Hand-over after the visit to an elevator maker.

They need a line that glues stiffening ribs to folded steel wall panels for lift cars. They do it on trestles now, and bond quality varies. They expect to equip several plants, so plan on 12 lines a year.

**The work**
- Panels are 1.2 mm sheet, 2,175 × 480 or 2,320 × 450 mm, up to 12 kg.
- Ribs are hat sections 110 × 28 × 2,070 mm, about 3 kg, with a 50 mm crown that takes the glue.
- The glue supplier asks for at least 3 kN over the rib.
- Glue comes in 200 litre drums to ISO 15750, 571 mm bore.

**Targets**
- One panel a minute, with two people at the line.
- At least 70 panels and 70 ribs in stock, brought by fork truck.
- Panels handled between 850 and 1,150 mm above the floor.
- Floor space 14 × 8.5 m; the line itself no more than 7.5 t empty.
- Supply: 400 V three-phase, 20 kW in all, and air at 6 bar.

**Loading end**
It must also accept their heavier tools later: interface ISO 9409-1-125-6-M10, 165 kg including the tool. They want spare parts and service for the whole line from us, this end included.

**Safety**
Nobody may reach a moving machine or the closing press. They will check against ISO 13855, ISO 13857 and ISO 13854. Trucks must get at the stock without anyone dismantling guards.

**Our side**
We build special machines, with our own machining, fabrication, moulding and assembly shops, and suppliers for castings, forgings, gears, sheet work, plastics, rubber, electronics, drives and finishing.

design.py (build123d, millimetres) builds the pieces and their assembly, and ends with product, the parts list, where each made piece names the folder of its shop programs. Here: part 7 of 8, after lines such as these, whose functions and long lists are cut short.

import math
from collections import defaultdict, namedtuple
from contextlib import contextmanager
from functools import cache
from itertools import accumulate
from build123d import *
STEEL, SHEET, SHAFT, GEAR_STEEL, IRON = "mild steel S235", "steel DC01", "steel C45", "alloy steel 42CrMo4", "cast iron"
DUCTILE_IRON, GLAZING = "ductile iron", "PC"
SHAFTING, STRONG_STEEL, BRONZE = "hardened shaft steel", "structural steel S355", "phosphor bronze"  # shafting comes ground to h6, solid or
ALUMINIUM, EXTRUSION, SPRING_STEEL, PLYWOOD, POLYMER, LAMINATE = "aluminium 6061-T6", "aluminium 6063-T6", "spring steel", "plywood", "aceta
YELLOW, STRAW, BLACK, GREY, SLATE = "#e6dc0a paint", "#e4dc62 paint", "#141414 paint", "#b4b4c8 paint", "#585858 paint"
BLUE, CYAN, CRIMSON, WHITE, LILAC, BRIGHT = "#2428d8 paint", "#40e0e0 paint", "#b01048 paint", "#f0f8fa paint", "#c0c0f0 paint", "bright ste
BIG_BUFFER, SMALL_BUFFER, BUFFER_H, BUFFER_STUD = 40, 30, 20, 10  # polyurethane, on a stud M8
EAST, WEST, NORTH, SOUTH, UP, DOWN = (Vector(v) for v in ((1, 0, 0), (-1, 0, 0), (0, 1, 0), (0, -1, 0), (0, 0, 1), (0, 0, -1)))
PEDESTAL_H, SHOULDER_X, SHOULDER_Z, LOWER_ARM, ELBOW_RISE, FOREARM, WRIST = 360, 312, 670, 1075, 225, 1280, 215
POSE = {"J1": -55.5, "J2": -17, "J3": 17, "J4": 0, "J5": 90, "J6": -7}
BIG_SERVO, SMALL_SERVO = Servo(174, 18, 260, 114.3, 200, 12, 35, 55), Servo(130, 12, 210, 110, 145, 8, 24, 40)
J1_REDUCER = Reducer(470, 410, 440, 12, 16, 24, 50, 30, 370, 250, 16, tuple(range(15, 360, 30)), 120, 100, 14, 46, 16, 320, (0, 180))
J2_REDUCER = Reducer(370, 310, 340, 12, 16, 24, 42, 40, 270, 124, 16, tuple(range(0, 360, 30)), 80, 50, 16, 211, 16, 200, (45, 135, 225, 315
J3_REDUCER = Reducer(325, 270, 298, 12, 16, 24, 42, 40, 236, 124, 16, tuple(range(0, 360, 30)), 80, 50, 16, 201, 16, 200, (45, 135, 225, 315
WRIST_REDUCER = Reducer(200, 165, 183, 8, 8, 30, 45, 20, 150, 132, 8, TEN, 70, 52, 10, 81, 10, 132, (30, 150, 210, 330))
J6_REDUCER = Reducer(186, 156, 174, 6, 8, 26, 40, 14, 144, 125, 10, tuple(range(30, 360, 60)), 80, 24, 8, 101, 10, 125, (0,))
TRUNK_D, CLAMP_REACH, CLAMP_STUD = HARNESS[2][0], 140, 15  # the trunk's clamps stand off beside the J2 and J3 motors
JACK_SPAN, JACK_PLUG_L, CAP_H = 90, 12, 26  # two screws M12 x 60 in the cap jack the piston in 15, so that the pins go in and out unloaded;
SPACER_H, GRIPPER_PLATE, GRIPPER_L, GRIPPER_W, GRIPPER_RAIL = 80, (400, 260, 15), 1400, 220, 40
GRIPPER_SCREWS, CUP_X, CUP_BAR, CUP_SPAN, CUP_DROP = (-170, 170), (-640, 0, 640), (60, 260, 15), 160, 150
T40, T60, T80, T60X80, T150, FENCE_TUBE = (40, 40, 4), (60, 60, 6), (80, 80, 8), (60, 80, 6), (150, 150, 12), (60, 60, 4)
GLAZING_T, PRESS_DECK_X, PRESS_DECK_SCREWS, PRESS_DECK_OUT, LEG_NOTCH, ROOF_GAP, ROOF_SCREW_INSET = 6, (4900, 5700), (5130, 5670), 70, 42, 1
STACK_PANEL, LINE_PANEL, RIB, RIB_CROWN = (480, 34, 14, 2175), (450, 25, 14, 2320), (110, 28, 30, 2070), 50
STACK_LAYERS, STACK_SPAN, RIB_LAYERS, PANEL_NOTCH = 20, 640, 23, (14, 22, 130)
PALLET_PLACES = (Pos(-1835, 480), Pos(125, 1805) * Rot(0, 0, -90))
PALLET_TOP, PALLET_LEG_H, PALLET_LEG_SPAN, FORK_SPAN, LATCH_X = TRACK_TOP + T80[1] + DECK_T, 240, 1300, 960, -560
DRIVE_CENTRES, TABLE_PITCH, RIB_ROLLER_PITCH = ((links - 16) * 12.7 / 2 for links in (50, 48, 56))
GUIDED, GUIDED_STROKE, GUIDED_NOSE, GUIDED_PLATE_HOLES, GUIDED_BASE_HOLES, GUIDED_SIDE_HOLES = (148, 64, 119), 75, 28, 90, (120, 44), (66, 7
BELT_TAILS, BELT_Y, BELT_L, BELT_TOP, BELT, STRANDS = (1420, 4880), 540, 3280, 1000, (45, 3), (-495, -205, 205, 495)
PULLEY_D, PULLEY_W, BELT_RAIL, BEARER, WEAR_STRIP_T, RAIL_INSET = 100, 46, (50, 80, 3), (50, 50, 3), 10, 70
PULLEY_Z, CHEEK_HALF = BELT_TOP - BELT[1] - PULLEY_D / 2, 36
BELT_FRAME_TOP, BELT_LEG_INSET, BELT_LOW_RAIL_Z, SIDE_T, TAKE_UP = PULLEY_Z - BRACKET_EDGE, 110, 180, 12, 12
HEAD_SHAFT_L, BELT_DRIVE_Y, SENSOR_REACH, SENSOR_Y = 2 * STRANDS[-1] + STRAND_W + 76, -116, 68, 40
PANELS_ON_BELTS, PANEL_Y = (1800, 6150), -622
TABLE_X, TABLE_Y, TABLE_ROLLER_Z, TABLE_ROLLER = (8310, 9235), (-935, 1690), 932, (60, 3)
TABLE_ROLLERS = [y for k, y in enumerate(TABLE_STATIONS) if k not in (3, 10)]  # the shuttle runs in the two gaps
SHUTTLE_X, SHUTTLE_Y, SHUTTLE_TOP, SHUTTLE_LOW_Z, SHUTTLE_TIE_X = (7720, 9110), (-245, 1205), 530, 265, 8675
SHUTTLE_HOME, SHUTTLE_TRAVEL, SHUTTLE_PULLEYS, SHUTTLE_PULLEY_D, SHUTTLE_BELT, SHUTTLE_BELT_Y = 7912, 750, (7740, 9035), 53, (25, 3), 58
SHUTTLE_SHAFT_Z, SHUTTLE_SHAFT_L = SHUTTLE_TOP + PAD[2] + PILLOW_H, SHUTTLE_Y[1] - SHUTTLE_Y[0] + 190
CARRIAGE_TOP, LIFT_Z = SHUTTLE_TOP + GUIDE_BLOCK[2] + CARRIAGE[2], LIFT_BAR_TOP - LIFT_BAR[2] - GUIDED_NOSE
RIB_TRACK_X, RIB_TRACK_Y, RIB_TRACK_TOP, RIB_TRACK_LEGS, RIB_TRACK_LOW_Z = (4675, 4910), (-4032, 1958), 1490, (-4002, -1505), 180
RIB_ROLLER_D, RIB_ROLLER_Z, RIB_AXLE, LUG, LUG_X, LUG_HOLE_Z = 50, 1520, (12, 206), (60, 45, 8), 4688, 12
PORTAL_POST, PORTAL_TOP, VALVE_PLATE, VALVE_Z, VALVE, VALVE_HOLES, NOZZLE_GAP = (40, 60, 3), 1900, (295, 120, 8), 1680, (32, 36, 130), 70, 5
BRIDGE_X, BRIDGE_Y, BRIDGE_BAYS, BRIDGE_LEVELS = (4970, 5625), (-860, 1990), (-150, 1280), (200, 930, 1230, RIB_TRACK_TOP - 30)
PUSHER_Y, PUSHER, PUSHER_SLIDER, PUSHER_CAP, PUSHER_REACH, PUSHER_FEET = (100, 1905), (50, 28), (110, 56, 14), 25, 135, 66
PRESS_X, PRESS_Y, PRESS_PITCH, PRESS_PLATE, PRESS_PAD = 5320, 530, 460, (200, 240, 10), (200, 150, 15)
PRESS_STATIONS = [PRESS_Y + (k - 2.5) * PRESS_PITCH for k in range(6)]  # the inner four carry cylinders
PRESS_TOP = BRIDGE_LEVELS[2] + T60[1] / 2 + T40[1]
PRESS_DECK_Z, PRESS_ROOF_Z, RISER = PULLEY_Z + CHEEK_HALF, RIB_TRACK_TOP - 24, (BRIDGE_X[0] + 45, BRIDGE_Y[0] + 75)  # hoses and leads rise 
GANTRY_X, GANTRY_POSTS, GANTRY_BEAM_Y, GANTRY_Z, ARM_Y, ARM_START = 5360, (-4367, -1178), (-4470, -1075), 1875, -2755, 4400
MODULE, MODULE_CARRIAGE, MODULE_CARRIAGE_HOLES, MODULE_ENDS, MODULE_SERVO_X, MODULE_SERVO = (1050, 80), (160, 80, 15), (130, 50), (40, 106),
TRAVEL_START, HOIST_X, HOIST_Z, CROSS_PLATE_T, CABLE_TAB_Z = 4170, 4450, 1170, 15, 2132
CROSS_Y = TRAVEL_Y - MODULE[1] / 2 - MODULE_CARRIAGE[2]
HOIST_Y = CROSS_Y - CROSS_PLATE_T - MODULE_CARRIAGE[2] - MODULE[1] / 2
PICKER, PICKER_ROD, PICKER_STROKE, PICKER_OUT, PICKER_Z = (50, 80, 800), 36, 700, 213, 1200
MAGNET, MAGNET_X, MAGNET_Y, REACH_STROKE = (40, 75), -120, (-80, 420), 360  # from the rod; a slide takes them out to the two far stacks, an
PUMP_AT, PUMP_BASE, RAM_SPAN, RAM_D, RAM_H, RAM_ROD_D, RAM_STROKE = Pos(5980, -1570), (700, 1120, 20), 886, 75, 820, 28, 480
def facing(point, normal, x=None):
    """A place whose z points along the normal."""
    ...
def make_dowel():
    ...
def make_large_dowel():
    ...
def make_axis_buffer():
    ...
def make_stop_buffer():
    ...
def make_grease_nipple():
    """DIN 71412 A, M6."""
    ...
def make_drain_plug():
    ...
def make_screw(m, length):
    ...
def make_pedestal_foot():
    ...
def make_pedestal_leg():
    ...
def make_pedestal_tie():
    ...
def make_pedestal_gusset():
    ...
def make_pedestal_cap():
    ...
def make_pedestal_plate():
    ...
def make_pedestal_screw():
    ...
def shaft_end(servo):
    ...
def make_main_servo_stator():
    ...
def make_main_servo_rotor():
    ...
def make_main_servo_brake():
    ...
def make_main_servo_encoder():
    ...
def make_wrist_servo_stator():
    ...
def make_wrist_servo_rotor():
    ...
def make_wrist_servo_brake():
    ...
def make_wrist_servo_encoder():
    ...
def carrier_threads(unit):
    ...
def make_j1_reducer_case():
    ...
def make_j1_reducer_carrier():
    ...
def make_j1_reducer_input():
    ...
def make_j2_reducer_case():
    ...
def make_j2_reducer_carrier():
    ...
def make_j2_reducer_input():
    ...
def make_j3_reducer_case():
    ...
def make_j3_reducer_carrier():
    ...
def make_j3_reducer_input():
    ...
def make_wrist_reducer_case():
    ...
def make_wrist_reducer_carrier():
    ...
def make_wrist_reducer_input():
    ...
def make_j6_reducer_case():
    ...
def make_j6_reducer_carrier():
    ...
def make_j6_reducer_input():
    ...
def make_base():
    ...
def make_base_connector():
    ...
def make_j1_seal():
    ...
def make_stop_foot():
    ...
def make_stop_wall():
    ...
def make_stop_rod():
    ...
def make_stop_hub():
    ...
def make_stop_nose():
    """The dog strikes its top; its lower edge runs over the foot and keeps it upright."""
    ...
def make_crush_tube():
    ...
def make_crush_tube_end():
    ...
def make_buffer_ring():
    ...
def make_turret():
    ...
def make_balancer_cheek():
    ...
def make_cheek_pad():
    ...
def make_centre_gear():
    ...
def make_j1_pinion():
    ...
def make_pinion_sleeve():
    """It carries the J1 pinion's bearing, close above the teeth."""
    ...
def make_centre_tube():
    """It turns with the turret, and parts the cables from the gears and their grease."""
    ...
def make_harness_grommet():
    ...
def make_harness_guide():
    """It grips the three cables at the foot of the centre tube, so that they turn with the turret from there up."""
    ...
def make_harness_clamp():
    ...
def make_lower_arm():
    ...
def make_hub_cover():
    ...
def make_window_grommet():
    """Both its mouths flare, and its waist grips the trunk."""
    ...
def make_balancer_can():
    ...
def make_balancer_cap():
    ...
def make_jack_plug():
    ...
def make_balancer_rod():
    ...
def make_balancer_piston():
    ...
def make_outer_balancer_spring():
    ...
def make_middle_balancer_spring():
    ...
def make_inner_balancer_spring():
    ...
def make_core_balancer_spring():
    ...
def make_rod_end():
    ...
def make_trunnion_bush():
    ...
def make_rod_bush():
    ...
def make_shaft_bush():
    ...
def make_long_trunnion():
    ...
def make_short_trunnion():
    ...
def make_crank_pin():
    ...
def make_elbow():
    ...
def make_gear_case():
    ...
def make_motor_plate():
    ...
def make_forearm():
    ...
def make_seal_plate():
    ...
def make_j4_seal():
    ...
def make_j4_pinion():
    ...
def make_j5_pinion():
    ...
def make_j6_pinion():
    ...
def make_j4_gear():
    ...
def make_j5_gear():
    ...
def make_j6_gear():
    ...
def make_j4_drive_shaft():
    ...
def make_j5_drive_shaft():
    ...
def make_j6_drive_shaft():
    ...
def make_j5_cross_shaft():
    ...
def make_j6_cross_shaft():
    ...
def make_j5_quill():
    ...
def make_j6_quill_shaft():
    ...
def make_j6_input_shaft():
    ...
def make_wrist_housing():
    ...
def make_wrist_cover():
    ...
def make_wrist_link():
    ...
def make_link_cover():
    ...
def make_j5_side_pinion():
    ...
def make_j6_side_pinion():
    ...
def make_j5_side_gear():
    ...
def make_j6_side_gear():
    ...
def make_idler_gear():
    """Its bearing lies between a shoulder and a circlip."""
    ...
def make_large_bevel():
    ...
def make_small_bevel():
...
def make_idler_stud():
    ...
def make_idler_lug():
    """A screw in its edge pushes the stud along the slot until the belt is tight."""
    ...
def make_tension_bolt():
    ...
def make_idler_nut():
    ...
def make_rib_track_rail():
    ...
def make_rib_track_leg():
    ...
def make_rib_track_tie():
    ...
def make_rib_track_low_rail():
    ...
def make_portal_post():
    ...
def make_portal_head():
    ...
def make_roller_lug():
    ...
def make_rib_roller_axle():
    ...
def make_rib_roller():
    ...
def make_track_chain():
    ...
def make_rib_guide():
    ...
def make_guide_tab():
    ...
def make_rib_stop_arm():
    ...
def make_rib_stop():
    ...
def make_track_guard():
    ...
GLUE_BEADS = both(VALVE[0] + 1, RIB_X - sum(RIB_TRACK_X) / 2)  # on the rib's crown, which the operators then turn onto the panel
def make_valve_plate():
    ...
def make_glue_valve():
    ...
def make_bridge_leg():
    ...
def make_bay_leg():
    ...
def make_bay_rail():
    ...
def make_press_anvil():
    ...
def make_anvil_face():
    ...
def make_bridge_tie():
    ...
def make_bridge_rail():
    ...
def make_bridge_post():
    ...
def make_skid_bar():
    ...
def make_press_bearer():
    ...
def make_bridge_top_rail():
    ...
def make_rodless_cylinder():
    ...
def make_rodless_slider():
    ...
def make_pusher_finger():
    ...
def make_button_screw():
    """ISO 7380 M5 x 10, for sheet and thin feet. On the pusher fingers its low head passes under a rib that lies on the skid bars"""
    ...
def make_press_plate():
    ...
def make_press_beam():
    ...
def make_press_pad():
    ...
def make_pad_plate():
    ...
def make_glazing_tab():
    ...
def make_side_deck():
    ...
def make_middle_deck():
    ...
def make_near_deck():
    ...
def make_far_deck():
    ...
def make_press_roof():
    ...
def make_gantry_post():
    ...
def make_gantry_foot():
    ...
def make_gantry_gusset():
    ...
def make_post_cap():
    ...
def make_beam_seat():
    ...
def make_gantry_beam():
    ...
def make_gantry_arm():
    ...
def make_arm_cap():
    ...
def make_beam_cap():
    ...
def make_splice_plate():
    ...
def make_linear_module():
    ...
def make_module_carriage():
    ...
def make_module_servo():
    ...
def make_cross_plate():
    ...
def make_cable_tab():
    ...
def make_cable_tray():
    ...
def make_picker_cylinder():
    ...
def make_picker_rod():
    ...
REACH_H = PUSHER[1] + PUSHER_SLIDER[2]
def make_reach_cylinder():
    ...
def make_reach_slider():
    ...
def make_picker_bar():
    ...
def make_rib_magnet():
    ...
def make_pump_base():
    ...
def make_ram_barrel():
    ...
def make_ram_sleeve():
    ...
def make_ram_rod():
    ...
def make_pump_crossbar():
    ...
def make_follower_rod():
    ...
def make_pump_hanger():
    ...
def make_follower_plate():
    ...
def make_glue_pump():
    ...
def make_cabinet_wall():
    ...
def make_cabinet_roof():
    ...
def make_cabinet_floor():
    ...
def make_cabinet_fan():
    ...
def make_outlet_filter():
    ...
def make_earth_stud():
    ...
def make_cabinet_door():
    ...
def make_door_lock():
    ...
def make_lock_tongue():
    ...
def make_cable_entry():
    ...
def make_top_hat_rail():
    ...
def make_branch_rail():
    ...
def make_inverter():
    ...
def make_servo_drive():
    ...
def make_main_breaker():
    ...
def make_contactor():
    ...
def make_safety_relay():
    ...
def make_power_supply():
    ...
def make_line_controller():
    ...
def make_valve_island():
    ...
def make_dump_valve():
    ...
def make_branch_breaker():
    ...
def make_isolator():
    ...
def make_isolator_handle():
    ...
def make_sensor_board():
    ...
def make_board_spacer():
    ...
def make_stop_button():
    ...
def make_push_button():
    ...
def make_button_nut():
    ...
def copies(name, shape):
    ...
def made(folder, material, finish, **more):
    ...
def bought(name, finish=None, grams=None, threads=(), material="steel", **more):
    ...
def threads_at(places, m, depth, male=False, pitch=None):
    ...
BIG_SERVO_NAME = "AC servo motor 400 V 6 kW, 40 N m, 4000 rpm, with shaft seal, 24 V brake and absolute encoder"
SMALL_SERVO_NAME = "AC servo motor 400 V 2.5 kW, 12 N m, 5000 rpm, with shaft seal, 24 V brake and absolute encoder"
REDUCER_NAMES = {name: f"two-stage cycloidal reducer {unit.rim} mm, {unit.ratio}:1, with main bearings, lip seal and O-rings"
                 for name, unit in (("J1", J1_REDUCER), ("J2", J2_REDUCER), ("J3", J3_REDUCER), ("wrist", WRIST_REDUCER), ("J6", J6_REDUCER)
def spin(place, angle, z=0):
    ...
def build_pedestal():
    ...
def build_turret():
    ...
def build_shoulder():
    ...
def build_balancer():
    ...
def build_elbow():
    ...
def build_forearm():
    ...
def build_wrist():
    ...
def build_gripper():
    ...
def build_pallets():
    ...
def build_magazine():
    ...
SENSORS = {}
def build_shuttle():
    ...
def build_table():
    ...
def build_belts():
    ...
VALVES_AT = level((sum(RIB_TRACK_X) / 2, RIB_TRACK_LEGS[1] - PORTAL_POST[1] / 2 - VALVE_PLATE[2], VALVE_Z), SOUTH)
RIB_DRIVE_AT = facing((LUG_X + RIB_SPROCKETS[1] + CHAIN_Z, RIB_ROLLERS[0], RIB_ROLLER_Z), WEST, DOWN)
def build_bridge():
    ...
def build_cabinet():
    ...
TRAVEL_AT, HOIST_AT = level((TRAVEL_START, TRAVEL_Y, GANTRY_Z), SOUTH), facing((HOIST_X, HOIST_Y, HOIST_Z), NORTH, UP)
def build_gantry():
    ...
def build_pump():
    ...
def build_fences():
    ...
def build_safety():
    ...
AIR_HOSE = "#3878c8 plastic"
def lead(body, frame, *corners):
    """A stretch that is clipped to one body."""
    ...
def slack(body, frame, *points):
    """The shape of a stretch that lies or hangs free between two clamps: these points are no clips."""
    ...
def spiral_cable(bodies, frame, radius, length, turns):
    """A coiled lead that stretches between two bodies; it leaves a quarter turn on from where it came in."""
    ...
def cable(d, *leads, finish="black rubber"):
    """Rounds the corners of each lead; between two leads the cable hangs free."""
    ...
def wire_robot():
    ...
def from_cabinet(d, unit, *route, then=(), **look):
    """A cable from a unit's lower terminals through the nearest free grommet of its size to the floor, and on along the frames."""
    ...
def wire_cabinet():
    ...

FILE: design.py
def wire_line():
    under_tube, low = BELT_FRAME_TOP - 90, BELT_LOW_RAIL_Z
    lane = BELT_Y + STRANDS[0] + 50  # behind the near low rail
    out = ((5200, lane - 120, 8), (5200, lane, 8), (5200, lane, low - 50))
    for k, tail in enumerate(BELT_TAILS, 1):
        leg, box, y = tail + BELT_L - BELT_LEG_INSET - 50, tail + BELT_L - DRIVE_CENTRES - 82, BELT_Y + BELT_DRIVE_Y + 130
        from_cabinet(8, f"Inverter-{k}", *out, (leg, lane, low - 50), (leg, lane, under_tube), (leg, y, under_tube), (box - 70, y, under_tube), (box - 70, y, PULLEY_Z), (box, y, PULLEY_Z))
        for n, x in enumerate((tail + BELT_LEG_INSET - SENSOR_REACH, tail + BELT_L - BELT_LEG_INSET + SENSOR_REACH), 2 * k - 1):
            from_cabinet(4, f"board input {n}", *out, (x, lane, low - 50), (x, lane, under_tube), (x, BELT_Y + SENSOR_Y, under_tube), (x, BELT_Y + SENSOR_Y, BELT_FRAME_TOP - 37))
    to_end, y = (*out, (8130, lane, low - 50), (8130, lane, 420)), sum(SHUTTLE_Y) / 2 + 90
    box = SHUTTLE_PULLEYS[1] - DRIVE_CENTRES - 82
    from_cabinet(8, "Inverter-3", *to_end, (box - 130, y, 420), (box - 130, y, SHUTTLE_SHAFT_Z), (box, y, SHUTTLE_SHAFT_Z))
    from_cabinet(8, "Inverter-4", *to_end, (TABLE_X[0] + 100, TABLE_ROLLERS[6], 420), (TABLE_X[0] + 100, TABLE_ROLLERS[6], TABLE_ROLLER_Z - DRIVE_CENTRES - 82))
    for name, y, side in zip(("near shuttle", "far shuttle"), SHUTTLE_Y, (1, -1)):
        beside = y + side * 100  # a free loop of hose, 750 long, follows the carriage
        from_cabinet(6, "Valve island-1", *to_end, (8130, beside, 420), (8400, beside, 420),
                     then=[*slack("floor", Pos(0, beside), (8500, 0, 530), (8400, 0, 650)), lead(name, Pos(SHUTTLE_HOME, y, LIFT_Z - 60), (120, side * 100, -52), (95, side * 100, -40), (95, side * 10, -40), (GUIDED[0] / 2, side * 10, -40))], finish=AIR_HOSE)
    inner, (first, second) = sum(RIB_TRACK_X) / 2, RIB_TRACK_LEGS
    motor = (RIB_DRIVE_AT * Pos(DRIVE_CENTRES + 82, 0, -130)).position
    to_track = ((5100, -950, 8), (inner, -950, 8))
    from_cabinet(8, "Inverter-5", *to_track, (inner, first + 50, 8), (RIB_TRACK_X[1] - 40, first + 40, 260), (motor.X, first + 40, 1080), motor + DOWN * 90, motor)
    x, deck, beside_roof = BRIDGE_X[0], PRESS_TOP + 60, BRIDGE_X[0] + (T60[0] + ROOF_GAP) / 2
    up_bridge = ((*RISER, 8), (*RISER, deck))
    tails = {name: [spin(place, 0, -37).position for place in places] for name, places in SENSORS.items()}
    for n, tail in enumerate(tails["press"], 5):
        from_cabinet(4, f"board input {n}", *up_bridge, (x + 45, tail.Y, deck + 20), (tail.X, tail.Y, deck + 20), tail)
    glue, end = tails["rib track"]
    from_cabinet(4, "board input 7", *to_track, (inner, second + 50, 8), (inner, second + 50, 1370), (glue.X, glue.Y, 1370), glue)
    under_rails, drop = RIB_TRACK_TOP - T60[1] - 2.5, end.X + 36  # clipped under the rails, this lead passes above the light curtain's field
    from_cabinet(4, "board input 8", *up_bridge, (x + 45, end.Y, deck + 20), (x + 45, end.Y, under_rails), (drop, end.Y, under_rails), (drop, end.Y, deck + 20), (end.X, end.Y, deck + 20), end)
    for n, tail in enumerate(tails["shuttle"] + tails["table"], 9):
        from_cabinet(4, f"board input {n}", *to_end, (8130, tail.Y, 420), (tail.X, tail.Y, 420), tail)
    for station in PRESS_STATIONS[1:-1]:
        from_cabinet(6, "Valve island-1", *up_bridge, (x + 45, station, deck), (x + 120, station, PRESS_TOP - 40), (PRESS_X - GUIDED[1] / 2, station, PRESS_TOP - 40), finish=AIR_HOSE)
    for station in PUSHER_Y:
        from_cabinet(6, "Valve island-1", *up_bridge, (beside_roof, station, deck), (beside_roof, station, RIB_TRACK_TOP), finish=AIR_HOSE)
    up_portal = ((RIB_TRACK_X[1], second + 60, 10), (RIB_TRACK_X[1] + 44, second + 44, 300), (RIB_TRACK_X[1] + 44, second + 44, 1840))
    for bead in GLUE_BEADS:
        top = (VALVES_AT * Pos(bead, 90, VALVE[1] / 2 - 14)).position
        from_cabinet(6, "Valve island-1", *to_track, *up_portal, top + (0, 130, 20), top + (0, -7, 20), finish=AIR_HOSE)
        over_rim = lead("pump ram", PUMP_AT, (-50, 0, 385), (-190, 0, 385), (-190, 0, 1040), (-400, 0, 1040), (-400, 0, 900))  # it rises inside the drum
        hanging = slack("floor", Pos(), (5320, second - 10, 350))  # a free loop of 1460 between clamps that the raised ram takes 1010 apart
        cable(14, over_rim, *hanging, lead("floor", Pos(), (5060, second + 44, 1000), (5060, second + 44, 1400), (up_portal[2][0], second + 44, 1600), up_portal[2], top + NORTH * 160, top))
    from_cabinet(8, "Valve island-1", (5560, -960, 8), (5600, -1127, 60), (PUMP_AT * Pos(-RAM_D / 2, RAM_SPAN / 2, 60)).position, finish=AIR_HOSE)
    for lane, port in ((-1130, ((-150, 150, 1040), (-150, 150, 800), (-81, 81, 800))), (-1145, ((45, 165, 1040), (45, 165, 220)))):  # air motor and blow-off, hung from the gantry's post
        from_cabinet(8, "Valve island-1", (5560, -960, 8), (5560, lane, 8), (5445, lane, 300), (5445, lane, 1500), (5530, lane, 1500), (5530, lane, 1400),
                     then=[lead("pump ram", PUMP_AT, (-330, 250, 940), (-330, 250, 1040), *port)], finish=AIR_HOSE)
    cable(8, lead("floor", PUMP_AT, (-RAM_D / 2, RAM_SPAN / 2, 30), (-320, RAM_SPAN / 2, 26), (-320, -RAM_SPAN / 2, 26), (-RAM_D / 2, -RAM_SPAN / 2, 30)), finish=AIR_HOSE)


def wire_gantry():
    x, y, z, top = GANTRY_X - 90, GANTRY_POSTS[1] - 110, GANTRY_Z, GANTRY_Z + T150[1] / 2
    to_arm = ((x - 90, -1000, 8), (x - 90, y, 8), (x, y + 30, 300), (x, y, z - 200), (x, y, z), (x, ARM_Y + 170, z))
    servo = (TRAVEL_AT * Pos(MODULE_SERVO_X, 130, -MODULE_SERVO[0] / 2)).position
    from_cabinet(8, "Servo drive-1", *to_arm, (servo.X, ARM_Y + 170, servo.Z), servo)
    for k, unit in enumerate(("Servo drive-2", "Valve island-1", "Line controller-1")):
        lane, tab = ARM_Y + 24 * (k - 1), CABLE_TAB_Z - 12
        from_cabinet(8, unit, *to_arm, (5000, ARM_Y + 90, z), (4900, ARM_Y + 90, top + 12), (4780, lane, top + 12), (4700, lane, top + 12))
        cable(22, lead("floor", Pos(), (4700, lane, top + 12), (4640, lane, top + 12)),
              lead("gantry travel", Pos(), (4130, lane, top + 12), (3945, lane, top + 12), (3945, lane, tab), (HOIST_X, lane, tab)), finish="#909090 plastic")
        cable(8, lead("gantry travel", Pos(), (HOIST_X, lane, tab), (HOIST_X + 66, lane, tab), (HOIST_X + 66, CROSS_Y + 20, tab)))
    for x in (HOIST_X + 54, HOIST_X + 72):
        cable(18, lead("gantry travel", Pos(), (x, CROSS_Y, CABLE_TAB_Z + 6), (x, CROSS_Y, CABLE_TAB_Z + 30)),
              lead("gantry lift", Pos(x, HOIST_Y), (0, 70, 2180), (0, 70, 2310), (0, -90, 2310), (0, -90, HOIST_Z + 20)), finish="#585858 plastic")
    edge, rod = MODULE[1] / 2 + 54, -(MODULE[1] + PICKER[0]) / 2
    cable(8, lead("gantry lift", Pos(HOIST_X, HOIST_Y, HOIST_Z + MODULE_SERVO_X), (54, -edge, 0), (-130, -edge, 0), (-130, -MODULE_SERVO[0] / 2, 0)))
    cable(6, lead("gantry lift", Pos(HOIST_X, HOIST_Y, HOIST_Z + 20), (54, -edge, 0), (rod, -edge, 0), (rod, -edge, 60), (rod, -PICKER[1] / 2, 60)), finish=AIR_HOSE)
    rod_end, coil_y, coil_r, coil_l = Pos(HOIST_X + rod, HOIST_Y, PICKER_Z - PICKER_OUT - 20), -130, 22, 560
    bar, fork = rod_end * Pos(MAGNET_X, 0, -REACH_H - 10), (-60, 0, 4)

    def down_picker(foot):
        """A twin spiral of hose and lead, 2600 long, hangs beside the picker and stretches from 350 to 1050."""
        from_chain = lead("gantry lift", spin(rod_end, 0, foot + coil_l), (54 - rod, -edge, 0), (54 - rod, coil_y - coil_r, 0), (40, coil_y - coil_r, 0))
        return from_chain, *spiral_cable(("gantry lift", "picker"), rod_end * facing((0, coil_y, foot + coil_l), DOWN, SOUTH), coil_r, coil_l, 18)

    cable(6, *down_picker(-20), lead("picker", rod_end, (-coil_r, -90, -20), (-coil_r, -PUSHER[0] / 2, -20)), finish=AIR_HOSE)
    along_reach = spiral_cable(("picker", "picker reach"), rod_end * facing((-34, -65, -13), WEST, UP), 17, 146, 20)  # 2150 long; it stretches to 510
    cable(5, *down_picker(4), *along_reach, lead("picker reach", bar, (-60, -48, 24), (-60, -48, 4), fork))
    for y in MAGNET_Y:
        cable(4, lead("picker reach", bar, fork, (-60, y / 4, -15), (-50, y, -15), (-50, y, 15 - MAGNET[1]), (-MAGNET[0] / 2, y, 15 - MAGNET[1])))


def build_wiring():
    wire_robot()
    wire_cabinet()
    wire_line()
    wire_gantry()


# The work cycle

def cups_at(x, y, z, heading):
    out, rise = math.hypot(x, y) - SHOULDER_X, z + CUP_DROP + CUP_BAR[2] + GRIPPER_RAIL + GRIPPER_PLATE[2] + SPACER_H + WRIST - PEDESTAL_H - SHOULDER_Z
    reach, upper, bearing_angle = math.hypot(out, rise), math.hypot(FOREARM, ELBOW_RISE), math.degrees(math.atan2(y, x))
    lean = math.atan2(out, rise) - math.acos((LOWER_ARM ** 2 + reach ** 2 - upper ** 2) / (2 * LOWER_ARM * reach))
    dip = math.degrees(math.atan2(LOWER_ARM * math.cos(lean) - rise, out - LOWER_ARM * math.sin(lean)) + math.atan2(ELBOW_RISE, FOREARM))
    angles = (bearing_angle - 180, math.degrees(lean), dip - math.degrees(lean), 0, 90 - dip, (bearing_angle - heading) % 180 - 90)
    return {name: round(angle - POSE[name], 1) for name, angle in zip(POSE, angles)}


def work_cycle():
    """The belts take one panel on and the robot fetches the next; a rib is glued and the next one picked, and a panel is pressed."""
    belts, stack = (PANELS_ON_BELTS[0], BELT_Y), tuple(PALLET_PLACES[1].position + SOUTH * STACK_SPAN / 2)[:2]
    to_press, feed, clear = PRESS_X - PANELS_ON_BELTS[1], 580, BELT_TOP + 400
    rolled = lambda way, d: round(math.degrees(2 * way / d))
    moves = (
        (2, {**cups_at(*stack, clear, 0), "belts 1": rolled(feed, PULLEY_D), "panel 1": feed, "belts 2": rolled(to_press, PULLEY_D), "panel 2": to_press,
             "rib roller 1": rolled(1500, RIB_ROLLER_D), "rib 1": 1500, "picker reach": -REACH_STROKE, "gantry travel": -146, "near shuttle": SHUTTLE_TRAVEL}),
        (1, {**cups_at(*stack, PALLET_TOP + (STACK_LAYERS - 1) * STACK_PANEL[1] + 4, 0), "press": GUIDED_STROKE, "picker": -25, "near pusher": -560, "far pusher": -560}),
        (1, {**cups_at(*stack, clear, 0), "J4": 20, "picker": PICKER_OUT, "gantry lift": 570, "near shuttle": 0, "ram sleeves": 200}),
        (1.5, {**cups_at(*belts, clear, 90), "picker reach": 0, "gantry travel": 559, "press": 0, "near shuttle lift": GUIDED_STROKE, "far shuttle lift": GUIDED_STROKE,
               "table roller 7": rolled(-300, TABLE_ROLLER[0]), "panel 3": -300, "near pusher": 0, "far pusher": 0, "pump ram": 100}),
        (1, {**cups_at(*belts, BELT_TOP + 4, 90), "picker": 170, "near shuttle lift": 0, "far shuttle lift": 0, "ram sleeves": 0, "pump ram": 0}),
    )
    return [{"move": move, "seconds": seconds} for seconds, move in moves]


if __name__ == "__main__":
    build_pedestal()
    build_turret()
    build_shoulder()
    build_balancer()
    build_elbow()
    build_forearm()
    build_wrist()
    build_gripper()
    build_pallets()
    build_magazine()
    build_shuttle()
    build_table()
    build_belts()
    build_bridge()
    build_cabinet()
    build_gantry()
    build_pump()
    build_fences()
    build_safety()
    build_wiring()
    assembly = Compound(children=[
        *copies("Pedestal foot", make_pedestal_foot()),  # Pedestal foot
        *copies("Pedestal leg", make_pedestal_leg()),  # Pedestal leg
        *copies("Pedestal tie", make_pedestal_tie()),  # Pedestal tie
        *copies("Pedestal gusset", make_pedestal_gusset()),  # Pedestal gusset
        *copies("Pedestal cap", make_pedestal_cap()),  # Pedestal cap
        *copies("Pedestal plate", make_pedestal_plate()),  # Pedestal plate
        *copies("Pedestal screw", make_pedestal_screw()),  # Pedestal screw
        *copies("Main servo stator", make_main_servo_stator()),  # Main servo stator
        *copies("Main servo rotor", make_main_servo_rotor()),  # Main servo rotor
        *copies("Main servo brake", make_main_servo_brake()),  # Main servo brake
        *copies("Main servo encoder", make_main_servo_encoder()),  # Main servo encoder
        *copies("Wrist servo stator", make_wrist_servo_stator()),  # Wrist servo stator
        *copies("Wrist servo rotor", make_wrist_servo_rotor()),  # Wrist servo rotor
        *copies("Wrist servo brake", make_wrist_servo_brake()),  # Wrist servo brake
        *copies("Wrist servo encoder", make_wrist_servo_encoder()),  # Wrist servo encoder
        *copies("J1 reducer case", make_j1_reducer_case()),  # J1 reducer case
        *copies("J1 reducer carrier", make_j1_reducer_carrier()),  # J1 reducer carrier
        *copies("J1 reducer input", make_j1_reducer_input()),  # J1 reducer input
        *copies("J2 reducer case", make_j2_reducer_case()),  # J2 reducer case
        *copies("J2 reducer carrier", make_j2_reducer_carrier()),  # J2 reducer carrier
        *copies("J2 reducer input", make_j2_reducer_input()),  # J2 reducer input
        *copies("J3 reducer case", make_j3_reducer_case()),  # J3 reducer case
        *copies("J3 reducer carrier", make_j3_reducer_carrier()),  # J3 reducer carrier
        *copies("J3 reducer input", make_j3_reducer_input()),  # J3 reducer input
        *copies("Wrist reducer case", make_wrist_reducer_case()),  # Wrist reducer case
        *copies("Wrist reducer carrier", make_wrist_reducer_carrier()),  # Wrist reducer carrier
        *copies("Wrist reducer input", make_wrist_reducer_input()),  # Wrist reducer input
        *copies("J6 reducer case", make_j6_reducer_case()),  # J6 reducer case
        *copies("J6 reducer carrier", make_j6_reducer_carrier()),  # J6 reducer carrier
        *copies("J6 reducer input", make_j6_reducer_input()),  # J6 reducer input
        *copies("Base", make_base()),  # Base
        *copies("Base connector", make_base_connector()),  # Base connector
        *copies("J1 seal", make_j1_seal()),  # J1 seal
        *copies("Stop foot", make_stop_foot()),  # Stop foot
        *copies("Stop wall", make_stop_wall()),  # Stop wall
        *copies("Stop rod", make_stop_rod()),  # Stop rod
        *copies("Stop hub", make_stop_hub()),  # Stop hub
        *copies("Stop nose", make_stop_nose()),  # Stop nose
        *copies("Crush tube", make_crush_tube()),  # Crush tube
        *copies("Crush tube end", make_crush_tube_end()),  # Crush tube end
        *copies("Buffer ring", make_buffer_ring()),  # Buffer ring
        *copies("Dowel", make_dowel()),  # Dowel
        *copies("Large dowel", make_large_dowel()),  # Large dowel
        *copies("Axis buffer", make_axis_buffer()),  # Axis buffer
        *copies("Stop buffer", make_stop_buffer()),  # Stop buffer
        *copies("Grease nipple", make_grease_nipple()),  # Grease nipple
        *copies("Drain plug", make_drain_plug()),  # Drain plug
        *copies("Turret", make_turret()),  # Turret
        *copies("Balancer cheek", make_balancer_cheek()),  # Balancer cheek
        *copies("Cheek pad", make_cheek_pad()),  # Cheek pad
        *copies("Centre gear", make_centre_gear()),  # Centre gear
        *copies("J1 pinion", make_j1_pinion()),  # J1 pinion
        *copies("Pinion sleeve", make_pinion_sleeve()),  # Pinion sleeve
        *copies("Centre tube", make_centre_tube()),  # Centre tube
        *copies("Harness grommet", make_harness_grommet()),  # Harness grommet
        *copies("Harness guide", make_harness_guide()),  # Harness guide
        *copies("Harness clamp", make_harness_clamp()),  # Harness clamp
        *copies("Window grommet", make_window_grommet()),  # Window grommet
        *copies("Lower arm", make_lower_arm()),  # Lower arm
        *copies("Hub cover", make_hub_cover()),  # Hub cover
        *copies("Balancer can", make_balancer_can()),  # Balancer can
        *copies("Balancer cap", make_balancer_cap()),  # Balancer cap
        *copies("Jack plug", make_jack_plug()),  # Jack plug
        *copies("Balancer rod", make_balancer_rod()),  # Balancer rod
        *copies("Balancer piston", make_balancer_piston()),  # Balancer piston
        *copies("Outer balancer spring", make_outer_balancer_spring()),  # Outer balancer spring
        *copies("Middle balancer spring", make_middle_balancer_spring()),  # Middle balancer spring
        *copies("Inner balancer spring", make_inner_balancer_spring()),  # Inner balancer spring
        *copies("Core balancer spring", make_core_balancer_spring()),  # Core balancer spring
        *copies("Rod end", make_rod_end()),  # Rod end
        *copies("Trunnion bush", make_trunnion_bush()),  # Trunnion bush
        *copies("Rod bush", make_rod_bush()),  # Rod bush
        *copies("Shaft bush", make_shaft_bush()),  # Shaft bush
        *copies("Long trunnion", make_long_trunnion()),  # Long trunnion
        *copies("Short trunnion", make_short_trunnion()),  # Short trunnion

        *copies("Crank pin", make_crank_pin()),  # Crank pin
        *copies("Elbow", make_elbow()),  # Elbow
        *copies("Gear case", make_gear_case()),  # Gear case
        *copies("Motor plate", make_motor_plate()),  # Motor plate
        *copies("Forearm", make_forearm()),  # Forearm
        *copies("Seal plate", make_seal_plate()),  # Seal plate
        *copies("J4 seal", make_j4_seal()),  # J4 seal
        *copies("J4 pinion", make_j4_pinion()),  # J4 pinion
        *copies("J5 pinion", make_j5_pinion()),  # J5 pinion
        *copies("J6 pinion", make_j6_pinion()),  # J6 pinion
        *copies("J4 gear", make_j4_gear()),  # J4 gear
        *copies("J5 gear", make_j5_gear()),  # J5 gear
        *copies("J6 gear", make_j6_gear()),  # J6 gear
        *copies("J4 drive shaft", make_j4_drive_shaft()),  # J4 drive shaft
        *copies("J5 drive shaft", make_j5_drive_shaft()),  # J5 drive shaft
        *copies("J6 drive shaft", make_j6_drive_shaft()),  # J6 drive shaft
        *copies("J5 cross shaft", make_j5_cross_shaft()),  # J5 cross shaft
        *copies("J6 cross shaft", make_j6_cross_shaft()),  # J6 cross shaft
        *copies("J5 quill", make_j5_quill()),  # J5 quill
        *copies("J6 quill shaft", make_j6_quill_shaft()),  # J6 quill shaft
        *copies("J6 input shaft", make_j6_input_shaft()),  # J6 input shaft
        *copies("Wrist housing", make_wrist_housing()),  # Wrist housing
        *copies("Wrist cover", make_wrist_cover()),  # Wrist cover
        *copies("Wrist link", make_wrist_link()),  # Wrist link
        *copies("Link cover", make_link_cover()),  # Link cover
        *copies("J5 side pinion", make_j5_side_pinion()),  # J5 side pinion
        *copies("J6 side pinion", make_j6_side_pinion()),  # J6 side pinion
        *copies("J5 side gear", make_j5_side_gear()),  # J5 side gear
        *copies("J6 side gear", make_j6_side_gear()),  # J6 side gear
        *copies("Idler gear", make_idler_gear()),  # Idler gear
        *copies("Large bevel", make_large_bevel()),  # Large bevel
        *copies("Small bevel", make_small_bevel()),  # Small bevel
        *copies("Tool bevel", make_tool_bevel()),  # Tool bevel
        *copies("Bearing cap", make_bearing_cap()),  # Bearing cap
        *copies("Thrust bearing", make_thrust_bearing()),  # Thrust bearing
        *copies("Steady bush", make_steady_bush()),  # Steady bush
        *copies("Thrust collar", make_thrust_collar()),  # Thrust collar
        *copies("Idler pin", make_idler_pin()),  # Idler pin
        *copies("Idler spacer", make_idler_spacer()),  # Idler spacer
        *copies("Idler circlip", make_idler_circlip()),  # Idler circlip
        *copies("Snap ring 12", make_snap_ring_12()),  # Snap ring 12
        *copies("Snap ring 25", make_snap_ring_25()),  # Snap ring 25
        *copies("Snap ring 40", make_snap_ring_40()),  # Snap ring 40
        *copies("Shim", make_shim()),  # Shim
        *copies("Spring washer", make_spring_washer()),  # Spring washer
        *copies("Key", make_key()),  # Key
        *copies("Small key", make_small_key()),  # Small key
        *copies("Needle bearing", make_needle_bearing()),  # Needle bearing
        *copies("Inner ring 6001", make_inner_ring_6001()),  # Inner ring 6001
        *copies("Outer ring 6001", make_outer_ring_6001()),  # Outer ring 6001
        *copies("Inner ring 6205", make_inner_ring_6205()),  # Inner ring 6205
        *copies("Outer ring 6205", make_outer_ring_6205()),  # Outer ring 6205
        *copies("Inner ring 6008", make_inner_ring_6008()),  # Inner ring 6008
        *copies("Outer ring 6008", make_outer_ring_6008()),  # Outer ring 6008
        *copies("Inner ring 6808", make_inner_ring_6808()),  # Inner ring 6808
        *copies("Outer ring 6808", make_outer_ring_6808()),  # Outer ring 6808
        *copies("Inner ring 6010", make_inner_ring_6010()),  # Inner ring 6010
        *copies("Outer ring 6010", make_outer_ring_6010()),  # Outer ring 6010
        *copies("Tool flange", make_tool_flange()),  # Tool flange
        *copies("Tool neck", make_tool_neck()),  # Tool neck
        *copies("Gripper plate", make_gripper_plate()),  # Gripper plate
        *copies("Gripper rail", make_gripper_rail()),  # Gripper rail
        *copies("Gripper tie", make_gripper_tie()),  # Gripper tie
        *copies("Cup bar", make_cup_bar()),  # Cup bar
        *copies("Nut", make_nut()),  # Nut
        *copies("Cup stem", make_cup_stem()),  # Cup stem
        *copies("Suction cup", make_suction_cup()),  # Suction cup
        *copies("Vacuum ejector", make_vacuum_ejector()),  # Vacuum ejector
        *copies("Vacuum gauge", make_vacuum_gauge()),  # Vacuum gauge
        *copies("Fence post", make_fence_post()),  # Fence post
        *copies("Fence rear rail", make_fence_rear_rail()),  # Fence rear rail
        *copies("Fence middle rail", make_fence_middle_rail()),  # Fence middle rail
        *copies("Fence front rail", make_fence_front_rail()),  # Fence front rail
        *copies("Fence cross rail", make_fence_cross_rail()),  # Fence cross rail
        *copies("Store end rail", make_store_end_rail()),  # Store end rail
        *copies("Store side rail", make_store_side_rail()),  # Store side rail
        *copies("Anchor lug", make_anchor_lug()),  # Anchor lug
        *copies("Device plate", make_device_plate()),  # Device plate
        *copies("Corner bracket", make_corner_bracket()),  # Corner bracket
        *copies("Stop station", make_stop_station()),  # Stop station
        *copies("Light curtain", make_light_curtain()),  # Light curtain
        *copies("Area scanner", make_area_scanner()),  # Area scanner
        *copies("Stacked panel", make_stacked_panel()),  # Stacked panel
        *copies("Wall panel", make_wall_panel()),  # Wall panel
        *copies("Rib", make_rib()),  # Rib
        *copies("Pallet track side", make_pallet_track_side()),  # Pallet track side
        *copies("Pallet track end", make_pallet_track_end()),  # Pallet track end
        *copies("Pallet track cover", make_pallet_track_cover()),  # Pallet track cover
        *copies("Track roller", make_track_roller()),  # Track roller
        *copies("Pallet guide", make_pallet_guide()),  # Pallet guide
        *copies("Track stop", make_track_stop()),  # Track stop
        *copies("Latch socket", make_latch_socket()),  # Latch socket
        *copies("Latch pin", make_latch_pin()),  # Latch pin
        *copies("Pallet side beam", make_pallet_side_beam()),  # Pallet side beam
        *copies("Pallet cross beam", make_pallet_cross_beam()),  # Pallet cross beam
        *copies("Pallet leg", make_pallet_leg()),  # Pallet leg
        *copies("Fork guide", make_fork_guide()),  # Fork guide
        *copies("Pallet board", make_pallet_board()),  # Pallet board
        *copies("Magazine track side", make_magazine_track_side()),  # Magazine track side
        *copies("Magazine track end", make_magazine_track_end()),  # Magazine track end
        *copies("Magazine track flange", make_magazine_track_flange()),  # Magazine track flange
        *copies("Magazine guide", make_magazine_guide()),  # Magazine guide
        *copies("Magazine side beam", make_magazine_side_beam()),  # Magazine side beam
        *copies("Magazine cross beam", make_magazine_cross_beam()),  # Magazine cross beam
        *copies("Fork pocket", make_fork_pocket()),  # Fork pocket
        *copies("Magazine upright", make_magazine_upright()),  # Magazine upright
        *copies("Magazine deck", make_magazine_deck()),  # Magazine deck
        *copies("Magazine end plate", make_magazine_end_plate()),  # Magazine end plate
        *copies("Gearmotor", make_gearmotor()),  # Gearmotor
        *copies("Gearmotor shaft", make_gearmotor_shaft()),  # Gearmotor shaft
        *copies("Motor bracket", make_motor_bracket()),  # Motor bracket
        *copies("Track motor bracket", make_track_motor_bracket()),  # Track motor bracket
        *copies("Sprocket", make_sprocket()),  # Sprocket
        *copies("Double sprocket", make_double_sprocket()),  # Double sprocket
        *copies("Set screw", make_set_screw()),  # Set screw
        *copies("Shaft key", make_shaft_key()),  # Shaft key
        *copies("Drive chain", make_drive_chain()),  # Drive chain
        *copies("Chain guard", make_chain_guard()),  # Chain guard
        *copies("Track drive guard", make_track_drive_guard()),  # Track drive guard
        *copies("Guard end", make_guard_end()),  # Guard end
        *copies("Pillow block", make_pillow_block()),  # Pillow block
        *copies("Pillow block ring", make_pillow_block_ring()),  # Pillow block ring
        *copies("Flanged unit", make_flanged_unit()),  # Flanged unit
        *copies("Flanged unit ring", make_flanged_unit_ring()),  # Flanged unit ring
        *copies("Bearing pad", make_bearing_pad()),  # Bearing pad
        *copies("Leg plate", make_leg_plate()),  # Leg plate
        *copies("Table leg plate", make_table_leg_plate()),  # Table leg plate
        *copies("Levelling foot", make_levelling_foot()),  # Levelling foot
        *copies("Square foot", make_square_foot()),  # Square foot
        *copies("Guided cylinder", make_guided_cylinder()),  # Guided cylinder
        *copies("Guided cylinder slide", make_guided_cylinder_slide()),  # Guided cylinder slide
        *copies("Panel sensor", make_panel_sensor()),  # Panel sensor
        *copies("Sensor nut", make_sensor_nut()),  # Sensor nut
        *copies("Sensor tab", make_sensor_tab()),  # Sensor tab
        *copies("Foot nut", make_foot_nut()),  # Foot nut
        *copies("Belt leg", make_belt_leg()),  # Belt leg
        *copies("Belt cross tube", make_belt_cross_tube()),  # Belt cross tube
        *copies("Belt low tie", make_belt_low_tie()),  # Belt low tie
        *copies("Belt low rail", make_belt_low_rail()),  # Belt low rail
        *copies("Belt bearer", make_belt_bearer()),  # Belt bearer
        *copies("Belt rail", make_belt_rail()),  # Belt rail
        *copies("Wear strip", make_wear_strip()),  # Wear strip
        *copies("Strip screw", make_strip_screw()),  # Strip screw
        *copies("Head cheek", make_head_cheek()),  # Head cheek
        *copies("Tail cheek", make_tail_cheek()),  # Tail cheek
        *copies("Tail axle", make_tail_axle()),  # Tail axle
        *copies("Tail pulley", make_tail_pulley()),  # Tail pulley
        *copies("Tail washer", make_tail_washer()),  # Tail washer
        *copies("Head pulley", make_head_pulley()),  # Head pulley
        *copies("Head shaft", make_head_shaft()),  # Head shaft
        *copies("Conveyor belt", make_conveyor_belt()),  # Conveyor belt
        *copies("Sensor plate", make_sensor_plate()),  # Sensor plate
        *copies("Table leg", make_table_leg()),  # Table leg
        *copies("Table post", make_table_post()),  # Table post
        *copies("Table rail", make_table_rail()),  # Table rail
        *copies("Table near rail", make_table_near_rail()),  # Table near rail
        *copies("Table middle rail", make_table_middle_rail()),  # Table middle rail
        *copies("Table far rail", make_table_far_rail()),  # Table far rail
        *copies("Table low rail", make_table_low_rail()),  # Table low rail
        *copies("Table near low rail", make_table_near_low_rail()),  # Table near low rail
        *copies("Table middle low rail", make_table_middle_low_rail()),  # Table middle low rail
        *copies("Table tie", make_table_tie()),  # Table tie
        *copies("Table low tie", make_table_low_tie()),  # Table low tie
        *copies("Table stop arm", make_table_stop_arm()),  # Table stop arm
        *copies("Table stop", make_table_stop()),  # Table stop
        *copies("Roller tube", make_roller_tube()),  # Roller tube
        *copies("Roller journal", make_roller_journal()),  # Roller journal
        *copies("Drive journal", make_drive_journal()),  # Drive journal
        *copies("Table chain", make_table_chain()),  # Table chain
        *copies("Table gap chain", make_table_gap_chain()),  # Table gap chain
        *copies("Table guard back", make_table_guard_back()),  # Table guard back
        *copies("Table guard", make_table_guard()),  # Table guard
        *copies("Shuttle leg", make_shuttle_leg()),  # Shuttle leg
        *copies("Shuttle tie", make_shuttle_tie()),  # Shuttle tie
        *copies("Shuttle low rail", make_shuttle_low_rail()),  # Shuttle low rail
        *copies("Shuttle beam", make_shuttle_beam()),  # Shuttle beam
        *copies("Shuttle motor plate", make_shuttle_motor_plate()),  # Shuttle motor plate
        *copies("End stop", make_end_stop()),  # End stop
        *copies("Guide rail", make_guide_rail()),  # Guide rail
        *copies("Guide block", make_guide_block()),  # Guide block
        *copies("Carriage plate", make_carriage_plate()),  # Carriage plate
        *copies("Carriage upright", make_carriage_upright()),  # Carriage upright
        *copies("Carriage gusset", make_carriage_gusset()),  # Carriage gusset
        *copies("Belt anchor", make_belt_anchor()),  # Belt anchor
        *copies("Belt clamp", make_belt_clamp()),  # Belt clamp
        *copies("Lift bar", make_lift_bar()),  # Lift bar
        *copies("Bar screw", make_bar_screw()),  # Bar screw
        *copies("Shuttle shaft", make_shuttle_shaft()),  # Shuttle shaft
        *copies("Timing pulley", make_timing_pulley()),  # Timing pulley
        *copies("Timing idler", make_timing_idler()),  # Timing idler
        *copies("Shuttle belt", make_shuttle_belt()),  # Shuttle belt
        *copies("Idler stud", make_idler_stud()),  # Idler stud
        *copies("Idler lug", make_idler_lug()),  # Idler lug
        *copies("Tension bolt", make_tension_bolt()),  # Tension bolt
        *copies("Idler nut", make_idler_nut()),  # Idler nut
        *copies("Rib track rail", make_rib_track_rail()),  # Rib track rail
        *copies("Rib track leg", make_rib_track_leg()),  # Rib track leg
        *copies("Rib track tie", make_rib_track_tie()),  # Rib track tie
        *copies("Rib track low rail", make_rib_track_low_rail()),  # Rib track low rail
        *copies("Portal post", make_portal_post()),  # Portal post
        *copies("Portal head", make_portal_head()),  # Portal head
        *copies("Roller lug", make_roller_lug()),  # Roller lug
        *copies("Rib roller axle", make_rib_roller_axle()),  # Rib roller axle
        *copies("Rib roller", make_rib_roller()),  # Rib roller
        *copies("Track chain", make_track_chain()),  # Track chain
        *copies("Rib guide", make_rib_guide()),  # Rib guide
        *copies("Guide tab", make_guide_tab()),  # Guide tab
        *copies("Rib stop arm", make_rib_stop_arm()),  # Rib stop arm
        *copies("Rib stop", make_rib_stop()),  # Rib stop
        *copies("Track guard", make_track_guard()),  # Track guard
        *copies("Valve plate", make_valve_plate()),  # Valve plate
        *copies("Glue valve", make_glue_valve()),  # Glue valve
        *copies("Bridge leg", make_bridge_leg()),  # Bridge leg
        *copies("Bay leg", make_bay_leg()),  # Bay leg
        *copies("Bay rail", make_bay_rail()),  # Bay rail
        *copies("Press anvil", make_press_anvil()),  # Press anvil
        *copies("Anvil face", make_anvil_face()),  # Anvil face
        *copies("Bridge tie", make_bridge_tie()),  # Bridge tie
        *copies("Bridge rail", make_bridge_rail()),  # Bridge rail
        *copies("Bridge post", make_bridge_post()),  # Bridge post
        *copies("Skid bar", make_skid_bar()),  # Skid bar
        *copies("Press bearer", make_press_bearer()),  # Press bearer
        *copies("Bridge top rail", make_bridge_top_rail()),  # Bridge top rail
        *copies("Rodless cylinder", make_rodless_cylinder()),  # Rodless cylinder
        *copies("Rodless slider", make_rodless_slider()),  # Rodless slider
        *copies("Pusher finger", make_pusher_finger()),  # Pusher finger
        *copies("Press plate", make_press_plate()),  # Press plate
        *copies("Press beam", make_press_beam()),  # Press beam
        *copies("Press pad", make_press_pad()),  # Press pad
        *copies("Pad plate", make_pad_plate()),  # Pad plate
        *copies("Glazing tab", make_glazing_tab()),  # Glazing tab
        *copies("Side deck", make_side_deck()),  # Side deck
        *copies("Middle deck", make_middle_deck()),  # Middle deck
        *copies("Near deck", make_near_deck()),  # Near deck
        *copies("Far deck", make_far_deck()),  # Far deck
        *copies("Press roof", make_press_roof()),  # Press roof
        *copies("Gantry post", make_gantry_post()),  # Gantry post
        *copies("Gantry foot", make_gantry_foot()),  # Gantry foot
        *copies("Gantry gusset", make_gantry_gusset()),  # Gantry gusset
        *copies("Post cap", make_post_cap()),  # Post cap
        *copies("Beam seat", make_beam_seat()),  # Beam seat
        *copies("Gantry beam", make_gantry_beam()),  # Gantry beam
        *copies("Gantry arm", make_gantry_arm()),  # Gantry arm
        *copies("Arm cap", make_arm_cap()),  # Arm cap
        *copies("Beam cap", make_beam_cap()),  # Beam cap
        *copies("Splice plate", make_splice_plate()),  # Splice plate
        *copies("Linear module", make_linear_module()),  # Linear module
        *copies("Module carriage", make_module_carriage()),  # Module carriage
        *copies("Module servo", make_module_servo()),  # Module servo
        *copies("Cross plate", make_cross_plate()),  # Cross plate
        *copies("Cable tab", make_cable_tab()),  # Cable tab
        *copies("Cable tray", make_cable_tray()),  # Cable tray
        *copies("Picker cylinder", make_picker_cylinder()),  # Picker cylinder
        *copies("Picker rod", make_picker_rod()),  # Picker rod
        *copies("Reach cylinder", make_reach_cylinder()),  # Reach cylinder
        *copies("Reach slider", make_reach_slider()),  # Reach slider
        *copies("Picker bar", make_picker_bar()),  # Picker bar
        *copies("Rib magnet", make_rib_magnet()),  # Rib magnet
        *copies("Pump base", make_pump_base()),  # Pump base
        *copies("Ram barrel", make_ram_barrel()),  # Ram barrel
        *copies("Ram sleeve", make_ram_sleeve()),  # Ram sleeve
        *copies("Ram rod", make_ram_rod()),  # Ram rod
        *copies("Pump crossbar", make_pump_crossbar()),  # Pump crossbar
        *copies("Follower rod", make_follower_rod()),  # Follower rod
        *copies("Pump hanger", make_pump_hanger()),  # Pump hanger
        *copies("Follower plate", make_follower_plate()),  # Follower plate
        *copies("Glue pump", make_glue_pump()),  # Glue pump
        *copies("Cabinet wall", make_cabinet_wall()),  # Cabinet wall
        *copies("Cabinet roof", make_cabinet_roof()),  # Cabinet roof
        *copies("Cabinet floor", make_cabinet_floor()),  # Cabinet floor
        *copies("Cabinet fan", make_cabinet_fan()),  # Cabinet fan
        *copies("Outlet filter", make_outlet_filter()),  # Outlet filter
        *copies("Earth stud", make_earth_stud()),  # Earth stud
        *copies("Cabinet door", make_cabinet_door()),  # Cabinet door
        *copies("Door lock", make_door_lock()),  # Door lock
        *copies("Lock tongue", make_lock_tongue()),  # Lock tongue
        *copies("Cable entry", make_cable_entry()),  # Cable entry
        *copies("Top hat rail", make_top_hat_rail()),  # Top hat rail
        *copies("Branch rail", make_branch_rail()),  # Branch rail
        *copies("Inverter", make_inverter()),  # Inverter
        *copies("Servo drive", make_servo_drive()),  # Servo drive
        *copies("Main breaker", make_main_breaker()),  # Main breaker
        *copies("Contactor", make_contactor()),  # Contactor
        *copies("Safety relay", make_safety_relay()),  # Safety relay
        *copies("Power supply", make_power_supply()),  # Power supply
        *copies("Line controller", make_line_controller()),  # Line controller
        *copies("Valve island", make_valve_island()),  # Valve island
        *copies("Dump valve", make_dump_valve()),  # Dump valve
        *copies("Branch breaker", make_branch_breaker()),  # Branch breaker
        *copies("Isolator", make_isolator()),  # Isolator
        *copies("Isolator handle", make_isolator_handle()),  # Isolator handle
        *copies("Sensor board", make_sensor_board()),  # Sensor board
        *copies("Board spacer", make_board_spacer()),  # Board spacer
        *copies("Stop button", make_stop_button()),  # Stop button
        *copies("Push button", make_push_button()),  # Push button
        *copies("Button nut", make_button_nut()),  # Button nut
        *copies("Screw M3x6", make_screw(3, 6)),  # Screw M3x6
        *copies("Screw M4x6", make_screw(4, 6)),  # Screw M4x6
        *copies("Screw M4x12", make_screw(4, 12)),  # Screw M4x12
        *copies("Screw M5x10", make_button_screw()),  # Screw M5x10
        *copies("Screw M5x12", make_screw(5, 12)),  # Screw M5x12
        *copies("Screw M5x20", make_screw(5, 20)),  # Screw M5x20
        *copies("Screw M5x45", make_screw(5, 45)),  # Screw M5x45
        *copies("Screw M6x12", make_screw(6, 12)),  # Screw M6x12
        *copies("Screw M6x25", make_screw(6, 25)),  # Screw M6x25
        *copies("Screw M6x40", make_screw(6, 40)),  # Screw M6x40
        *copies("Screw M6x60", make_screw(6, 60)),  # Screw M6x60
        *copies("Screw M6x80", make_screw(6, 80)),  # Screw M6x80
        *copies("Screw M8x20", make_screw(8, 20)),  # Screw M8x20
        *copies("Screw M8x25", make_screw(8, 25)),  # Screw M8x25
        *copies("Screw M8x30", make_screw(8, 30)),  # Screw M8x30
        *copies("Screw M8x45", make_screw(8, 45)),  # Screw M8x45
        *copies("Screw M8x55", make_screw(8, 55)),  # Screw M8x55
        *copies("Screw M8x75", make_screw(8, 75)),  # Screw M8x75
        *copies("Screw M8x130", make_screw(8, 130)),  # Screw M8x130
        *copies("Screw M8x160", make_screw(8, 160)),  # Screw M8x160
        *copies("Screw M10x25", make_screw(10, 25)),  # Screw M10x25
        *copies("Screw M10x30", make_screw(10, 30)),  # Screw M10x30
        *copies("Screw M12x25", make_screw(12, 25)),  # Screw M12x25
        *copies("Screw M12x40", make_screw(12, 40)),  # Screw M12x40
        *copies("Screw M12x45", make_screw(12, 45)),  # Screw M12x45
        *copies("Screw M12x130", make_screw(12, 130)),  # Screw M12x130
        *copies("Screw M16x60", make_screw(16, 60)),  # Screw M16x60
        *copies("Screw M16x70", make_screw(16, 70)),  # Screw M16x70
        *copies("Screw M20x60", make_screw(20, 60)),  # Screw M20x60
    ])

    product = {
        "name": "Elevator wall panel gluing and assembly line",
        "yearly": 12,
        "pieces": {
            "Pedestal foot": made("pedestal_foot", STEEL, LILAC),
            "Pedestal leg": made("pedestal_leg", STEEL, LILAC),
            "Pedestal tie": made("pedestal_tie", STEEL, LILAC),
            "Pedestal gusset": made("pedestal_gusset", STEEL, LILAC),
            "Pedestal cap": made("pedestal_cap", STEEL, LILAC),
            "Pedestal plate": made("pedestal_plate", STEEL, "#c8cac8 paint"),
            "Pedestal screw": bought("countersunk socket screw M16 x 40, class 10.9", "blackened steel", 75, threads_at([Pos(0, 0, -10)], 16, 30, male=True)),
            "Main servo stator": bought(BIG_SERVO_NAME, BLACK, 23000),
            "Main servo rotor": bought(BIG_SERVO_NAME, BRIGHT, 9000, threads_at(shaft_end(BIG_SERVO), 12, 28)),
            "Main servo brake": bought(BIG_SERVO_NAME, "blackened steel", 3000),
            "Main servo encoder": bought(BIG_SERVO_NAME, "#d80c18 plastic", 600),
            "Wrist servo stator": bought(SMALL_SERVO_NAME, BLACK, 8000),
            "Wrist servo rotor": bought(SMALL_SERVO_NAME, BRIGHT, 3200, threads_at(shaft_end(SMALL_SERVO), 8, 28)),
            "Wrist servo brake": bought(SMALL_SERVO_NAME, "blackened steel", 1800),
            "Wrist servo encoder": bought(SMALL_SERVO_NAME, "#d80c18 plastic", 400),
            "J1 reducer case": bought(REDUCER_NAMES["J1"], BLACK, 34000),
            "J1 reducer carrier": bought(REDUCER_NAMES["J1"], BRIGHT, 56000, carrier_threads(J1_REDUCER)),
            "J1 reducer input": bought(REDUCER_NAMES["J1"], BRIGHT, 2500),
            "J2 reducer case": bought(REDUCER_NAMES["J2"], BLACK, 22000),
            "J2 reducer carrier": bought(REDUCER_NAMES["J2"], BRIGHT, 38000, carrier_threads(J2_REDUCER)),
            "J2 reducer input": bought(REDUCER_NAMES["J2"], BRIGHT, 1900),
            "J3 reducer case": bought(REDUCER_NAMES["J3"], BLACK, 16000),
            "J3 reducer carrier": bought(REDUCER_NAMES["J3"], BRIGHT, 28000, carrier_threads(J3_REDUCER)),
            "J3 reducer input": bought(REDUCER_NAMES["J3"], BRIGHT, 2800),
            "Wrist reducer case": bought(REDUCER_NAMES["wrist"], BLACK, 4500),
            "Wrist reducer carrier": bought(REDUCER_NAMES["wrist"], BRIGHT, 7500, carrier_threads(WRIST_REDUCER)),
            "Wrist reducer input": bought(REDUCER_NAMES["wrist"], BRIGHT, 450),
            "J6 reducer case": bought(REDUCER_NAMES["J6"], BLACK, 3000),
            "J6 reducer carrier": bought(REDUCER_NAMES["J6"], BRIGHT, 6000, carrier_threads(J6_REDUCER)),
            "J6 reducer input": bought(REDUCER_NAMES["J6"], BRIGHT, 170),
            "Base": made("base", IRON, SLATE),
            "Base connector": bought("heavy-duty panel connector for the robot's controller, 24 power poles 40 A, earth, 46 signal poles and an air coupling, IP65 with flange gasket", SLATE, 650, material="aluminium"),
            "J1 seal": bought("radial shaft seal DIN3760 A 70 x 110 x 12, nitrile", "black rubber", 75, material="nitrile rubber"),
            "Stop foot": made("stop_foot", STRONG_STEEL, BLACK),
            "Stop wall": made("stop_wall", STRONG_STEEL, BLACK),
            "Stop rod": made("stop_rod", GEAR_STEEL, "blackened steel"),
            "Stop hub": made("stop_hub", STRONG_STEEL, BLACK),
            "Stop nose": made("stop_nose", STRONG_STEEL, BLACK),
            "Crush tube": made("crush_tube", STEEL, BLACK),
            "Crush tube end": made("crush_tube_end", STEEL, BLACK),
            "Buffer ring": bought("polyurethane buffer ring 60 x 42 x 10", "black rubber", 17, material="polyurethane rubber"),
            "Dowel": bought("ISO2338 10x20"),
            "Large dowel": bought("ISO2338 16x40"),
            "Axis buffer": bought("polyurethane buffer 40 x 20 on a stud M8", "black rubber", 45, threads_at([Pos()], 8, BUFFER_STUD, male=True), material="polyurethane rubber"),
            "Stop buffer": bought("polyurethane buffer 30 x 20 on a stud M8", "black rubber", 28, threads_at([Pos()], 8, BUFFER_STUD, male=True), material="polyurethane rubber"),
            "Grease nipple": bought("cone grease nipple, straight, M6 x 1", "zinc steel", 3, threads_at([Pos()], 6, 5, male=True)),
            "Drain plug": bought("screw plug M6 x 1 with a captive sealing ring", "zinc steel", 3, threads_at([Pos()], 6, 5, male=True)),
            "Turret": made("turret", IRON, YELLOW),
            "Balancer cheek": made("balancer_cheek", STRONG_STEEL, YELLOW),
            "Cheek pad": made("cheek_pad", STEEL, YELLOW),
            "Centre gear": made("centre_gear", GEAR_STEEL, BRIGHT),
            "J1 pinion": made("j1_pinion", GEAR_STEEL, BRIGHT),
            "Pinion sleeve": made("pinion_sleeve", SHAFT, BRIGHT),
            "Centre tube": made("centre_tube", SHAFT, BRIGHT),
            "Harness grommet": bought("split cable grommet for a 24 mm hole, 32 long", "black rubber", 7, material="nitrile rubber"),
            "Harness guide": bought("split cable grommet for a 60 mm bore, with holes of 10, 10 and 18", "black rubber", 85, material="nitrile rubber"),
            "Harness clamp": bought("rubber-lined split cable clamp 18 on a hexagon stand-off M10 x 140", "blackened steel", 290, threads_at([Pos()], 10, CLAMP_STUD, male=True)),
            "Window grommet": bought("split bell-mouthed grommet for a 64 mm hole and an 18 mm cable", "black rubber", 140, material="nitrile rubber"),
            "Lower arm": made("lower_arm", IRON, YELLOW),
            "Hub cover": made("hub_cover", STEEL, YELLOW),
            "Balancer can": made("balancer_can", IRON, YELLOW),
            "Balancer cap": made("balancer_cap", STEEL, YELLOW),
            "Jack plug": bought("headless screw plug M12 x 12 with a locking patch", YELLOW, 8, threads_at([Pos()], 12, JACK_PLUG_L, male=True)),
            "Balancer rod": made("balancer_rod", SHAFT, BRIGHT),
            "Balancer piston": made("balancer_piston", STEEL, BRIGHT),
            "Outer balancer spring": made("outer_balancer_spring", SPRING_STEEL, "blackened steel"),
            "Middle balancer spring": made("middle_balancer_spring", SPRING_STEEL, "blackened steel"),
            "Inner balancer spring": made("inner_balancer_spring", SPRING_STEEL, "blackened steel"),
            "Core balancer spring": made("core_balancer_spring", SPRING_STEEL, "blackened steel"),
            "Rod end": bought("male rod end, bore 25, M20, wide inner ring", "blackened steel", 750, threads_at([Pos()], 20, 30, male=True)),
            "Trunnion bush": bought("solid bronze bush with graphite plugs, 25 x 32 x 25, 100 N/mm2", "bronze", 62, material="phosphor bronze"),
            "Rod bush": bought("sintered bronze bush 35 x 44 x 30", "bronze", 115, material="sintered bronze"),
            "Shaft bush": bought("sintered bronze bush 25 x 30 x 20", "bronze", 30, material="sintered bronze"),
            "Long trunnion": made("long_trunnion", SHAFT, "blackened steel"),
            "Short trunnion": made("short_trunnion", SHAFT, "blackened steel"),
            "Crank pin": made("crank_pin", GEAR_STEEL, "blackened steel"),
            "Elbow": made("elbow", IRON, YELLOW),
            "Gear case": made("gear_case", DUCTILE_IRON, YELLOW),
            "Motor plate": made("motor_plate", STEEL, YELLOW),
            "Forearm": made("forearm", IRON, YELLOW),
            "Seal plate": made("seal_plate", SHAFT, BRIGHT),
            "J4 seal": bought("radial shaft seal DIN3760 A 40 x 62 x 10, nitrile", "black rubber", 28, material="nitrile rubber"),
            "J4 pinion": made("j4_pinion", GEAR_STEEL, BRIGHT),
            "J5 pinion": made("j5_pinion", GEAR_STEEL, BRIGHT),
            "J6 pinion": made("j6_pinion", GEAR_STEEL, BRIGHT),
            "J4 gear": made("j4_gear", GEAR_STEEL, BRIGHT),
            "J5 gear": made("j5_gear", GEAR_STEEL, BRIGHT),
            "J6 gear": made("j6_gear", GEAR_STEEL, BRIGHT),
            "J4 drive shaft": made("j4_drive_shaft", SHAFTING, BRIGHT),
            "J5 drive shaft": made("j5_drive_shaft", SHAFTING, BRIGHT),
            "J6 drive shaft": made("j6_drive_shaft", SHAFTING, BRIGHT),
            "J5 cross shaft": made("j5_cross_shaft", SHAFTING, BRIGHT),
